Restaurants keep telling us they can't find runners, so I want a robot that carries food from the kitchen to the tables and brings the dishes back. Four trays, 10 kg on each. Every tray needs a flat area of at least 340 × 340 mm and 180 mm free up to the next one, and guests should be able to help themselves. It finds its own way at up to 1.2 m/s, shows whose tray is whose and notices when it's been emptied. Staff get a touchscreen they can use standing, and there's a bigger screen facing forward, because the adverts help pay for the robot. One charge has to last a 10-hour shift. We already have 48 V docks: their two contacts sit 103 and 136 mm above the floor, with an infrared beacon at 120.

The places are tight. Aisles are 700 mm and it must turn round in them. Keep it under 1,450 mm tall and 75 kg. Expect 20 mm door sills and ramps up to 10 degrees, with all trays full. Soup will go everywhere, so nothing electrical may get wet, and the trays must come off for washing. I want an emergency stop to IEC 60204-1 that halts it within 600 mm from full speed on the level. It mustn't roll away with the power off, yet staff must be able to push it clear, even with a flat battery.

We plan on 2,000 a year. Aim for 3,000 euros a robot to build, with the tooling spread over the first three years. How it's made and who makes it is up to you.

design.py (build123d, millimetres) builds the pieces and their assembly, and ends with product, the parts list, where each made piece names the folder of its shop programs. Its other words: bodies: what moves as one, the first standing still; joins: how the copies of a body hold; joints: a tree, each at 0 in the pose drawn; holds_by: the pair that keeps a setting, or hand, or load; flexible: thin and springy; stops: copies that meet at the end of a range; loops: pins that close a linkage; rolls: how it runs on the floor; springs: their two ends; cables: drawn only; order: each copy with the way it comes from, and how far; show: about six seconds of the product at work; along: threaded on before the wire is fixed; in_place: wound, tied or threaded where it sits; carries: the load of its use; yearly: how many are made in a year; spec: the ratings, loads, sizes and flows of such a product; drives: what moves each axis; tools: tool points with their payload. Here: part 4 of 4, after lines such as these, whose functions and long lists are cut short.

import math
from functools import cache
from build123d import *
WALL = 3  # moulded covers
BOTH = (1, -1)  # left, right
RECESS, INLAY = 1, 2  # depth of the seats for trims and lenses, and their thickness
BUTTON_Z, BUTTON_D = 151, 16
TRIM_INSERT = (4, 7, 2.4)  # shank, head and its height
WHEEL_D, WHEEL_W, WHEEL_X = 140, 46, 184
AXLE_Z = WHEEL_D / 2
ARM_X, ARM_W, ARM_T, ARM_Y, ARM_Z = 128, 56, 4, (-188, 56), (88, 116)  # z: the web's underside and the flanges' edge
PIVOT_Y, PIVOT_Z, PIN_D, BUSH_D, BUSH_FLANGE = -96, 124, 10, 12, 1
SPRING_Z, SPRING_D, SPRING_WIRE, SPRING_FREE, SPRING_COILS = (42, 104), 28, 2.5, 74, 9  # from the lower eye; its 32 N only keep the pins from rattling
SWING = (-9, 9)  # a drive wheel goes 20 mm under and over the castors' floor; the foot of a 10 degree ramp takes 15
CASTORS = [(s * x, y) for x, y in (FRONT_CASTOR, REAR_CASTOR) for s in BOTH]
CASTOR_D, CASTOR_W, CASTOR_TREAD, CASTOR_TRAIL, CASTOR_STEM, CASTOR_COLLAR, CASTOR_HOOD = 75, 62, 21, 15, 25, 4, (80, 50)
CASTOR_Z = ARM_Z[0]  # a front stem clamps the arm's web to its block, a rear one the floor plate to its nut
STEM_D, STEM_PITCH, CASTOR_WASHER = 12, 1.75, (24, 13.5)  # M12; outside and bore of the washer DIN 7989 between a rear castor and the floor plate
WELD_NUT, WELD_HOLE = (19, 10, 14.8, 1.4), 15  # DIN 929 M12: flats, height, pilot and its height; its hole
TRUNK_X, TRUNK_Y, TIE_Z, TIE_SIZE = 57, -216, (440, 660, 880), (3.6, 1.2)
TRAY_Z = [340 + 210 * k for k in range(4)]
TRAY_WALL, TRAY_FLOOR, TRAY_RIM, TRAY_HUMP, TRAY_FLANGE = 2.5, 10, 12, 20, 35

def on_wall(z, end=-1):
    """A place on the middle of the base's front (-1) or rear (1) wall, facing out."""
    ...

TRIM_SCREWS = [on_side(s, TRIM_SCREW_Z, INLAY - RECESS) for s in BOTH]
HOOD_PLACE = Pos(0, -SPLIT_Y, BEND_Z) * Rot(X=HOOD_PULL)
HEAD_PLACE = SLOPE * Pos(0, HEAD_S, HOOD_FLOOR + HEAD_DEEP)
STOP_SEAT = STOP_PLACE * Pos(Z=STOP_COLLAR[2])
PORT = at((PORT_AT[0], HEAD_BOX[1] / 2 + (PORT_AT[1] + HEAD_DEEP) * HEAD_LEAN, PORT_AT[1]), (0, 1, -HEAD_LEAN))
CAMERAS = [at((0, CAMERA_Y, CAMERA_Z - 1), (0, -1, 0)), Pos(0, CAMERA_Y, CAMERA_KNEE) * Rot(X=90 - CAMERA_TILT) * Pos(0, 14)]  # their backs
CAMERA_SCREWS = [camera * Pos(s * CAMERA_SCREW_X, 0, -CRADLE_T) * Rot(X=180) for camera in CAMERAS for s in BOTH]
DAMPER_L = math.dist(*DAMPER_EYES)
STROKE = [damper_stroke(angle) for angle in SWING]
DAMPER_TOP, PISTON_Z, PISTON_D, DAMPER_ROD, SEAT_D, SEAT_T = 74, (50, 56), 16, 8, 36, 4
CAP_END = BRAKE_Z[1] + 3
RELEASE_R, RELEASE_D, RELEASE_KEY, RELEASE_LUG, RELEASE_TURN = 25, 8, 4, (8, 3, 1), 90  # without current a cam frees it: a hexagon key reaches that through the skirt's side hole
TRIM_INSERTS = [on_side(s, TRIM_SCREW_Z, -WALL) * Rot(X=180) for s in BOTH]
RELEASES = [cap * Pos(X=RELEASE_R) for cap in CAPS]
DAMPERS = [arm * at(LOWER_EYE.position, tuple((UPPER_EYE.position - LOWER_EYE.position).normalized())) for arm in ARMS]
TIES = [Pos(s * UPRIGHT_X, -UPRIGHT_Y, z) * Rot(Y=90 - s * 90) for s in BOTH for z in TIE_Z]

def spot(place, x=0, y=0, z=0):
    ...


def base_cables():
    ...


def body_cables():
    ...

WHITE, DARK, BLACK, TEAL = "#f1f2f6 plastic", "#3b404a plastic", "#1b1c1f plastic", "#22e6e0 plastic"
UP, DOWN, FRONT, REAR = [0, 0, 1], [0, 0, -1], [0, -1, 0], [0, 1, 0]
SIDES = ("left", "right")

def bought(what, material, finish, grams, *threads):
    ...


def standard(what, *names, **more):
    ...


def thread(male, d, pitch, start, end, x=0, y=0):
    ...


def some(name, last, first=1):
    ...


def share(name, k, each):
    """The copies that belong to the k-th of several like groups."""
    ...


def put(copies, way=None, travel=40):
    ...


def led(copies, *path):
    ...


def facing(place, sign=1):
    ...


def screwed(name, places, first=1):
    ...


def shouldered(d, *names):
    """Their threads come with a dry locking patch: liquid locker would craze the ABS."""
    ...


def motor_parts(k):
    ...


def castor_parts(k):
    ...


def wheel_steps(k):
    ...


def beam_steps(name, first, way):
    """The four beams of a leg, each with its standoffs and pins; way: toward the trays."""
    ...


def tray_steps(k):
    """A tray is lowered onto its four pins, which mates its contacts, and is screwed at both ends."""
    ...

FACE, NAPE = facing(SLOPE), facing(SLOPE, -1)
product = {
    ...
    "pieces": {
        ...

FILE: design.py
        "Port cover": bought("dust cover for a port of 16 x 8, silicone", "silicone", BLACK, 0.7),
        "Tray light strip": bought("adhesive LED strip 12 V 0.5 W, 168 long", "silicone", "white plastic", 3),
        "Front light strip": bought("adhesive LED strip 12 V 0.3 W, 72 long", "silicone", "white plastic", 2),
        "Rear light strip": bought("adhesive LED strip 12 V 1 W, 350 long", "silicone", "white plastic", 8),
        "Bush": bought("flanged plain bush 10 x 12 x 7, flange 18, plastic", "filled pa6 with solid lubricant", "dark grey plastic", 0.56),
        "Ring terminal": bought("crimp ring terminal M3, 1.5 mm2, upright barrel", "copper", "tin", 0.8),
        "Slot nut": bought("T-slot nut for profile, slot 5, M5, drop-in with ball, steel", "mild steel", "zinc steel", 2.2, thread(False, 5, 0.8, 0.8, -3.7)),
        "Hood spacer": bought("male-female hexagon standoff M3 x 35 + 4, 5.5 across flats, brass", "brass", "brass", 7.5, thread(False, 3, 0.5, 0, 8), thread(True, 3, 0.5, 35, 39)),
        "Castor washer": bought("thick washer DIN 7989 M12, 13.5 x 24 x 8", "mild steel", "zinc steel", 19),
        "Castor nut": bought("hexagon weld nut DIN 929 M12", "mild steel", "zinc steel", 16, thread(False, STEM_D, STEM_PITCH, -WELD_NUT[3], WELD_NUT[1])),
        "Trim insert": bought("headed heat-set insert M3, knurled shank 4 x 2, head 7", "brass", "brass", 0.7, thread(False, 3, 0.5, RECESS - WALL, TRIM_INSERT[2])),
        "Cable tie": {**bought("cable tie 3.6 x 200, nylon, 180 N", "pa66", "white plastic", 0.96), "flexible": True},
        **shouldered(4, "Skirt screw", "Band screw", "Lid screw", "Pan screw", "Floor screw", "Side screw"),
        **shouldered(3, "Contact screw"),
        # Screws from steel into metal, and the castors' stems, go in with thread locker; none that touches plastic, carries current or holds a tray does
        **standard("ISO7380 M3x5", "Terminal screw"),
        **standard("ISO7380 M3x6", "Board screw", "Camera screw"),
        **standard("ISO7380 M3x6", "Trim screw", "Hood screw", finish="blackened steel"),
        **standard("ISO7380 M4x6", "Cradle screw", "Wall screw"),
        **standard("ISO7380 M4x8", "Lidar screw", "Battery screw", "Hatch screw", "Unit screw"),
        **standard("ISO7380 M4x12", "Neck screw"),
        **standard("ISO7380 M5x8", "Frame screw", "Damper screw", "Bracket screw"),
        **standard("ISO7380 M5x10", "Tray screw", finish="blackened steel"),
        **standard("ISO7380 M6x16", "Pillar screw", "Post screw", "Foot screw"),
        **standard("ISO7380 M6x45", "Clamp screw"),
        **standard("ISO10642 M3x8", "Hood top screw", finish="blackened steel"),
        **standard("ISO10642 M5x10", "Beam screw"),
        **standard("TAPPING 2.9x13", "Camera bracket screw", "Liner screw", "Interface screw", finish="blackened steel"),
        **standard("TAPPING 2.9x13", "Head screw", finish="zinc steel"),
        **standard("CLINCH M4", "Clinch nut"),
        **standard("CLINCH M6", "Clamp nut"),
        **standard("DIN6799 8", "Circlip", flexible=True),
        **standard("DIN137 M3", "Terminal washer"),
        **standard("ISO2338 4x8", "Bracket dowel", "Clamp dowel"),
        **standard("ISO2338 6x14", "Tray pin"),
        **standard("STANDOFF M3x20", "Long standoff"),
        **standard("STANDOFF M3x8", "Short standoff"),
        **standard("STANDOFF M5x8", "Beam standoff"),
        **standard("INSERT M4x8", "Insert"),
    },
    "bodies": {
        "frame": ["Floor plate-1"],
        **{f"{side} arm": [f"Suspension arm-{k + 1}", *share("Bush", k, 2), *share("Wheel clamp", k, 2), *share("Clamp screw", k, 4), *share("Clamp nut", k, 4), *motor_parts(k)[0],
                           *share("Clamp dowel", k, 2), f"Castor block-{k + 1}", f"Castor stem-{k + 1}", f"Damper pin-{2 * k + 1}", f"Circlip-{2 * k + 3}"] for k, side in enumerate(SIDES)},
        **{f"{side} damper rod": [f"Damper rod-{k}"] for k, side in enumerate(SIDES, 1)},
        **{f"{side} damper body": [f"Damper body-{k}", f"Spring seat-{k}"] for k, side in enumerate(SIDES, 1)},
        **{f"{side} wheel": motor_parts(k)[1] for k, side in enumerate(SIDES)},
        **{f"{side} release": motor_parts(k)[2] for k, side in enumerate(SIDES)},
        **{f"castor {k}": [f"Castor hood-{k}"] for k in range(1, 5)},
        **{f"castor wheel {k}": [f"Castor wheel-{k}"] for k in range(1, 9)},
        "stop": ["Stop mushroom-1"],
    },
    "joins": [
        *[[bush, f"Suspension arm-{k + 1}", "press"] for k in range(2) for bush in share("Bush", k, 2)],  # sold oversize for a reamed H7 seat; the bracket shuts their flanges in
        *[[copy, "Floor plate-1", "press"] for copy in some("Bracket dowel", 4)],  # m6 in reamed holes, as the trays' pins
        *[[copy, f"Suspension arm-{k + 1}", "press"] for k in range(2) for copy in share("Clamp dowel", k, 2) + share("Clamp nut", k, 4)],
        *[[copy, "Floor plate-1", "weld"] for copy in some("Castor nut", 2)],  # projection welds
        *[[f"Castor block-{k}", f"Suspension arm-{k}", "weld"] for k in (1, 2)],  # MAG fillets with a leg of 4: along both flanges, and across the web behind it
        # Standoffs are clinched: the sheet flows into a groove under their heads, which is not drawn
        *[[standoff, "Floor plate-1", "press"] for standoff in some("Long standoff", 8)],
        *[[standoff, "Board plate-1", "press"] for standoff in some("Short standoff", 4)],
        *[[copy, beam, "press"] for k, beam in enumerate(some("Column beam", 4) + some("Spine beam", 4)) for copy in share("Beam standoff", k, 3) + share("Tray pin", k, 2)],
        *[[copy, "Battery cradle-1", "press"] for copy in some("Clinch nut", 2)],
        # Inserts are knurled and melted in
        *[[insert, "Head back-1", "press"] for insert in some("Insert", 4)],
        *[[insert, "Front band-1", "press"] for insert in some("Trim insert", 2)],
        *[[tie, f"Column upright-{k + 1}", "tie"] for k in range(2) for tie in share("Cable tie", k, len(TIE_Z))],
        ["Port cover-1", "Head back-1", "press"], *[[cap, "Cradle floor-1", "press"] for cap in some("Floor cap", 4)],
        # Adhesive tape, silicone, and solvent cement between mouldings
        ["Battery pad-1", "Battery cradle-1", "glue"], ["Dock receiver-1", "Contact carrier-1", "glue"], ["Contact carrier-1", "Contact bracket-1", "glue"],
        *[[copy, "Body plate-1", "glue"] for copy in some("Post collar", 2)],
        *[[copy, "Column liner-1", "glue"] for copy in some("Load sensor", 4) + some("Tray socket", 4)],
        *[[f"{name}-1", "Rear band-1", "glue"] for name in ("Left trim", "Right trim", "Rear lens", "Rear light strip")],
        *[[copy, "Lid-1", "glue"] for copy in some("Front lens", 2) + some("Front light strip", 2) + some("Sonar", 4)],
        *[[pane, "Lid-1", "glue"] for pane in ("Front pane-1", "Scoop pane-1")],  # sealed all round
        *[[copy, "Column shell-1", "glue"] for copy in ("Upper panel-1", "Lower panel-1", "Advertising screen-1", *some("Speaker", 2))],
        *[[f"{name}-1", "Head rim-1", "glue"] for name in ("Face plate", "Touchscreen", "Face camera")],
        *[[aerial, "Head back-1", "glue"] for aerial in some("Aerial", 2)],
        *[[copy, f"Tray top-{k + 1}", "glue"] for k in range(4) for copy in (f"Tray frame-{k + 1}", f"Tray plug-{k + 1}", *share("Tray lens", k, 2))],
        *[[shim, f"Tray frame-{k + 1}", "glue"] for k in range(4) for shim in share("Tray shim", k, 2)],
        *[[f"Tray light strip-{k}", f"Tray lens-{k}", "glue"] for k in range(1, 9)],
        *[[f"Tray underside-{k}", f"Tray top-{k}", "weld"] for k in range(1, 5)],  # ultrasonic, along ribs and dams; a bead of sealant shuts the edge
    ],
    "joints": [
        *[{"name": f"{side} suspension", "type": "hinge", "on": "frame", "moves": f"{side} arm", "at": [s * ARM_X, PIVOT_Y, PIVOT_Z], "axis": [1, 0, 0], "range": list(SWING), "holds_by": "load"} for s, side in zip(BOTH, SIDES)],
        *[{"name": f"{side} damper", "type": "hinge", "on": "frame", "moves": f"{side} damper rod", "at": spot(damper, z=DAMPER_L), "axis": [1, 0, 0]} for side, damper in zip(SIDES, DAMPERS)],
        *[{"name": f"{side} stroke", "type": "slide", "on": f"{side} damper rod", "moves": f"{side} damper body", "at": spot(damper, z=DAMPER_TOP), "axis": facing(damper), "range": STROKE} for side, damper in zip(SIDES, DAMPERS)],
        *[{"name": f"{side} release", "type": "hinge", "on": f"{side} arm", "moves": f"{side} release", "at": spot(cam, z=CAP_END), "axis": facing(cam), "range": [0, RELEASE_TURN],
           "holds_by": [f"Motor release-{k}", f"Motor brake-{k}"]} for k, (side, cam) in enumerate(zip(SIDES, RELEASES), 1)],
        *[{"name": f"{side} wheel", "type": "hinge", "on": f"{side} arm", "moves": f"{side} wheel", "at": [s * WHEEL_X, 0, AXLE_Z], "axis": [1, 0, 0]} for s, side in zip(BOTH, SIDES)],
        *[{"name": f"swivel {k}", "type": "hinge", "on": body, "moves": f"castor {k}", "at": [x, y, CASTOR_Z - CASTOR_COLLAR], "axis": UP}
          for k, ((x, y), body) in enumerate(zip(CASTORS, ("left arm", "right arm", "frame", "frame")), 1)],
        *[{"name": f"castor wheel {2 * k + j}", "type": "hinge", "on": f"castor {k + 1}", "moves": f"castor wheel {2 * k + j}", "at": [x + s * (CASTOR_W - CASTOR_TREAD) / 2, y + CASTOR_TRAIL, CASTOR_D / 2], "axis": [1, 0, 0]}
          for k, (x, y) in enumerate(CASTORS) for j, s in enumerate(BOTH, 1)],
        {"name": "stop", "type": "slide", "on": "frame", "moves": "stop", "at": list(spot(STOP_SEAT)), "axis": DOWN, "range": [0, 4], "holds_by": ["Stop mushroom-1", "Stop button-1"]},
    ],
    # The floor sets the rockers, which reach their stops only on a step or when the robot is lifted; the stop button latches and is twisted free, which is not drawn
    "stops": [{"joint": f"{side} {joint}", "at": angle, "between": [f"{name}-{k}" for name in pair]} for k, side in enumerate(SIDES, 1)
              for joint, ends, pair in (("suspension", SWING, ("Damper body", "Damper rod")), ("release", (0, RELEASE_TURN), ("Motor release", "Motor cap"))) for angle in ends],
    "loops": [{"between": [f"{side} damper body", f"{side} arm"], "at": spot(damper), "axis": [1, 0, 0]} for side, damper in zip(SIDES, DAMPERS)],
    "springs": [{"copy": f"Spring-{k}", "from": [f"{side} damper body", spot(damper, z=SPRING_Z[0])], "to": [f"{side} damper rod", spot(damper, z=SPRING_Z[1])]} for k, (side, damper) in enumerate(zip(SIDES, DAMPERS), 1)],
    "drives": [{"joint": f"{side} wheel", "by": [f"Motor stator-{k}", f"Motor magnets-{k}"], "rated": 8.5, "peak": 23, "speed": 985, "brake": True} for k, side in enumerate(SIDES, 1)],
    "tools": [{"on": f"Tray top-{k}", "at": [0, 0, z + TRAY_FLOOR], "payload_kg": 10} for k, z in enumerate(TRAY_Z, 1)],
    "carries": [{"on": [tray], "newtons": 98} for tray in some("Tray top", 4)],
    "rolls": {"along": FRONT, "wheels": [[f"{side} wheel", f"Motor tyre-{k}"] for k, side in enumerate(SIDES, 1)] + [[f"castor wheel {k}", f"Castor wheel-{k}"] for k in range(1, 9)]},
    # Rails. Battery: 48 V (39 to 54.6), 720 Wh, through the 15 A fuse of the power board; it reports its charge on CAN. The dock's contacts charge it with 5 A through a diode, which keeps them dead; a divider tells the controller that they are live.
    #   Drive rail, 48 V, 4 A on the slope and 10 A at most, behind two transistor switches in series, one held by the stop button and one by the controller, which precharges the rail and reads it back:
    #   servo drive (1.5 mm2), and from it each hub motor with its encoder, by a socket in the hatch and the cable in its shaft. Braking current returns to the battery through the switches.
    #   12 V, 3.1 of 5 A, 4.3 while the brakes lift, switched on by the power button. Fuse 3 A: by the red trunk the interface board, both screens and the speakers. Fuse 2 A: the servo drive's logic, and both control boards
    #   with lights (0.2 A resettable each, a tray's through its two contacts), sonars, dock receiver and tray sensors. Fuse 3 A: both brakes, by two cores of each motor's cable, between a switch of the stop button and one of the controller, which chops their current once they are lifted.
    #   5 V, 2.6 of 5 A, fuse 4 A: computer, and from it lidar and depth cameras. The grey trunk links computer and interface board; CAN links computer, servo drive, control boards and battery, and is terminated in the computer and on the column's board.
    #   On the power board only the two brakes' plugs are alike. Over a shift the converters draw 44 W and the drives 15 W: nine tenths of the charge last 11 hours.
    # Stop, IEC 60204-1 category 1. The button's first contact opens the drive's quick-stop input, its second tells the controller; a silent bus stops the drive too. It slows at 1.5 m/s2 from 1.2 m/s (0.48 m),
    #   The power button's second contact lies in the stop button's loop, and the converters run on until the brakes are in. Only a loss of supply lets them fall in at once.
    # To push it: the release button on the hood lifts both brakes while it is held, stopped, hung or switched off. With a flat battery a 4 mm key through the skirt's hole turns each motor's release a quarter; the drive stays off until both are turned back.
    "cables": base_cables() + body_cables(),
    # Service: two trim screws free the rear band, behind which lie fuses, boards and plugs; two more free the contact bracket, and the battery slides out. Skirt, front band and castors are unscrewed from below.
    #   Six screws let down the hatch with computer and drive; the lidar follows on its plate through the same opening. A wheel is unplugged under the hatch and drops out of its clamp. With bands and wheel off, a damper's pins are drawn outward.
    #   A tray lifts off its pins and contacts for washing once its six screws are out. The liner screws free a leg's shell with the trays in place. Only lid and pan, which the posts pass through, need the body lifted.
    "order": [
        put("Floor plate-1"), put(some("Castor nut", 2), UP, 20), put(some("Long standoff", 8), DOWN, 25), put(some("Bracket dowel", 4), UP, 20),
        put(some("Pivot bracket", 2), UP, 50), put(some("Bracket screw", 8), UP, 20), put(["Left wheel wall-1", "Right wheel wall-1"], UP, 100), put(some("Wall screw", 4), UP, 20),
        put(some("Pillar", 8), UP), put(some("Pillar screw", 8), DOWN, 25), *wheel_steps(0), *wheel_steps(1), put(some("Castor washer", 2), DOWN, 20), *[put(castor_parts(k), DOWN, 40) for k in range(4)],
        {"group": "battery cradle", "steps": [put("Battery cradle-1"), put(some("Clinch nut", 2), FRONT, 10), put("Battery pad-1", REAR, 20)]}, put("@battery cradle", UP, 100), put(some("Cradle screw", 4), UP, 20),
        put(["Power board-1", "Control board-1"], UP, 100), put(some("Board screw", 8), UP, 20),
        {"group": "deck", "steps": [put("Deck-1"), put([*some("Front post", 2), *some("Rear post", 2)], UP), put(some("Post screw", 6), DOWN, 25)]},
        put("@deck", UP, 60), put(some("Pillar screw", 16, 9) + some("Damper screw", 4), UP, 25),
        {"group": "lid", "steps": [
            put("Lid-1"), put([*some("Front lens", 2), "Front pane-1", "Power button-1"], facing(on_wall(BUTTON_Z))), put("Scoop pane-1", FRONT),
            put(some("Front light strip", 2), REAR, 20), put("Panel nut-1", facing(on_wall(BUTTON_Z), -1), 30), put(some("Sonar", 4), FRONT, 30),
            {"group": "cameras", "steps": [put("Camera bracket-1"), *screwed("Depth camera", CAMERAS), *screwed("Camera screw", CAMERA_SCREWS)]},
            led("@cameras", (0, 0, -1), (0, 25, 0), (0, 0, -100)), put(some("Camera bracket screw", 2), DOWN, 20)]},
        put("@lid", UP, 140), put(some("Lid screw", 4), UP),
        {"group": "frame", "steps": [
            put("Body plate-1"), put([*some("Column upright", 2), "Spine upright-1"], UP), put(some("Foot screw", 6), DOWN, 25), put(some("Slot nut", 22), UP, 750),
            *beam_steps("Column beam", 0, REAR), put(some("Beam screw", 8), REAR, 20), *beam_steps("Spine beam", 4, FRONT), put(some("Beam screw", 16, 9), FRONT, 20),
            {"group": "tray controller", "steps": [put("Board plate-1"), put(some("Short standoff", 4), REAR, 20), put("Control board-2", FRONT, 20), put(some("Board screw", 12, 9), FRONT, 20)]},
            put("@tray controller", REAR, 60), put(some("Frame screw", 6, 5), REAR, 20), put("Neck bracket-1", FRONT, 150), put(some("Frame screw", 4), FRONT, 20), put(some("Hood spacer", 2), NAPE, 20),
            put("Cradle pan-1", DOWN), put(some("Pan screw", 4), DOWN, 25), put(some("Post collar", 2), UP, 20)]},
        put("@frame", UP, 60), put(some("Post screw", 12, 7), UP, 25), {**put(some("Cable tie", len(TIES))), "in_place": "tied"},
        {"group": "lidar", "steps": [put("Lidar plate-1"), put("Lidar-1", UP), put(some("Lidar screw", 4), DOWN, 20)]}, put("@lidar", DOWN, 220), put(some("Lidar screw", 8, 5), DOWN, 160),
        {"group": "hatch", "steps": [put("Hatch-1"), put(["Computer-1", "Servo drive-1", *some("Motor socket", 2)], UP), put(some("Unit screw", 8) + some("Socket nut", 2), DOWN, 20)]},
        put("@hatch", DOWN, 130), put(some("Hatch screw", 6) + some("Motor plug", 2), DOWN, 20),
        put("Cradle side-1", [1, 0, 0]), put("Cradle side-2", [-1, 0, 0]), put(some("Side screw", 4), UP, 50),
        {"group": "column liner", "steps": [put("Column liner-1"), put(some("Load sensor", 4) + some("Tray socket", 4), FRONT, 15)]},
        led("@column liner", (0, 150, 0), (0, 0, 30), (450, 0, 0)), led("Spine liner-1", (0, -150, 0), (0, 0, 30), (450, 0, 0)), led("Cradle floor-1", (0, 0, 43), (500, 0, 0)), put(some("Floor screw", 4), UP, 60), put(some("Floor cap", 4), UP, 10),
        put("Hood shell-1", facing(HOOD_PLACE), 250), put("Stop collar-1", UP, 20), put(["Stop button-1", "Stop mushroom-1"], UP), put("Release button-1", UP), put(some("Panel nut", 3, 2), DOWN, 30),
        {"group": "head", "steps": [
            put("Head back-1"), put(some("Insert", 4), NAPE, 15), put("Port cover-1", facing(HEAD_PLACE * PORT), 10), put(["Interface board-1", *some("Aerial", 2)], FACE), put(some("Interface screw", 4), FACE, 25),
            {"group": "face", "steps": [put("Head rim-1"), put(["Touchscreen-1", "Face camera-1"], NAPE), put("Face plate-1", FACE, 10)]},
            put("@face", FACE), put(some("Head screw", 8), NAPE, 20)]},
        put("@head", FACE, 60), put(some("Neck screw", 4), NAPE, 20), put("Hood liner-1", REAR, 150), put(some("Hood screw", 2), REAR), put(some("Hood top screw", 2), NAPE, 20),
        *[step for k in range(4) for step in tray_steps(k)],
        {"group": "column", "steps": [put("Column shell-1"), put(["Advertising screen-1", *some("Speaker", 2)], REAR, 100), put(["Upper panel-1", "Lower panel-1"], FRONT, 20)]},
        put("@column", FRONT, 100), put("Spine shell-1", REAR, 100), put(some("Liner screw", 8), REAR), put(some("Liner screw", 14, 9), FRONT),
        {"group": "front band", "steps": [put("Front band-1"), *screwed("Trim insert", TRIM_INSERTS)]},
        led("@front band", (0, 0, -72), (0, -330, 0)), put(some("Band screw", 4), DOWN, 20), put("Skirt-1", DOWN, 110), put(some("Skirt screw", 6), DOWN, 20),
        {"group": "contacts", "steps": [
            put("Contact carrier-1"), put(some("Charging contact", 2), REAR, 20), put([*some("Contact screw", 4), *some("Ring terminal", 2), "Dock receiver-1"], FRONT, 20),
            put(some("Terminal washer", 2), FRONT, 20), put(some("Terminal screw", 2), FRONT, 20), put("Contact bracket-1", FRONT)]},
        put("Battery-1", REAR, 250), put("@contacts", REAR), put(some("Battery screw", 2), REAR, 20),
        {"group": "rear band", "steps": [put("Rear band-1"), put("Rear lens-1", REAR), put("Rear light strip-1", FRONT)]},
        put("@rear band", REAR, 300), put("Left trim-1", [1, 0, 0]), put("Right trim-1", [-1, 0, 0]), *screwed("Trim screw", TRIM_SCREWS),
    ],
    "show": [
        {"light": True, "seconds": 0.5},
        {"move": {"roll": 900}, "seconds": 2},
        {"move": {f"swivel {k}": 180 for k in range(1, 5)}, "seconds": 0.8},
        {"move": {"roll": 0}, "seconds": 1.7},
        {"move": {"stop": 4}, "seconds": 0.3},
        {"move": {f"{side} release": RELEASE_TURN for side in SIDES}, "seconds": 0.6},
    ],
    "spec": {"size": [490, 560, 1290], "grams": 66000, "volts": 48, "watts": 59, "run_hours": 10},
}
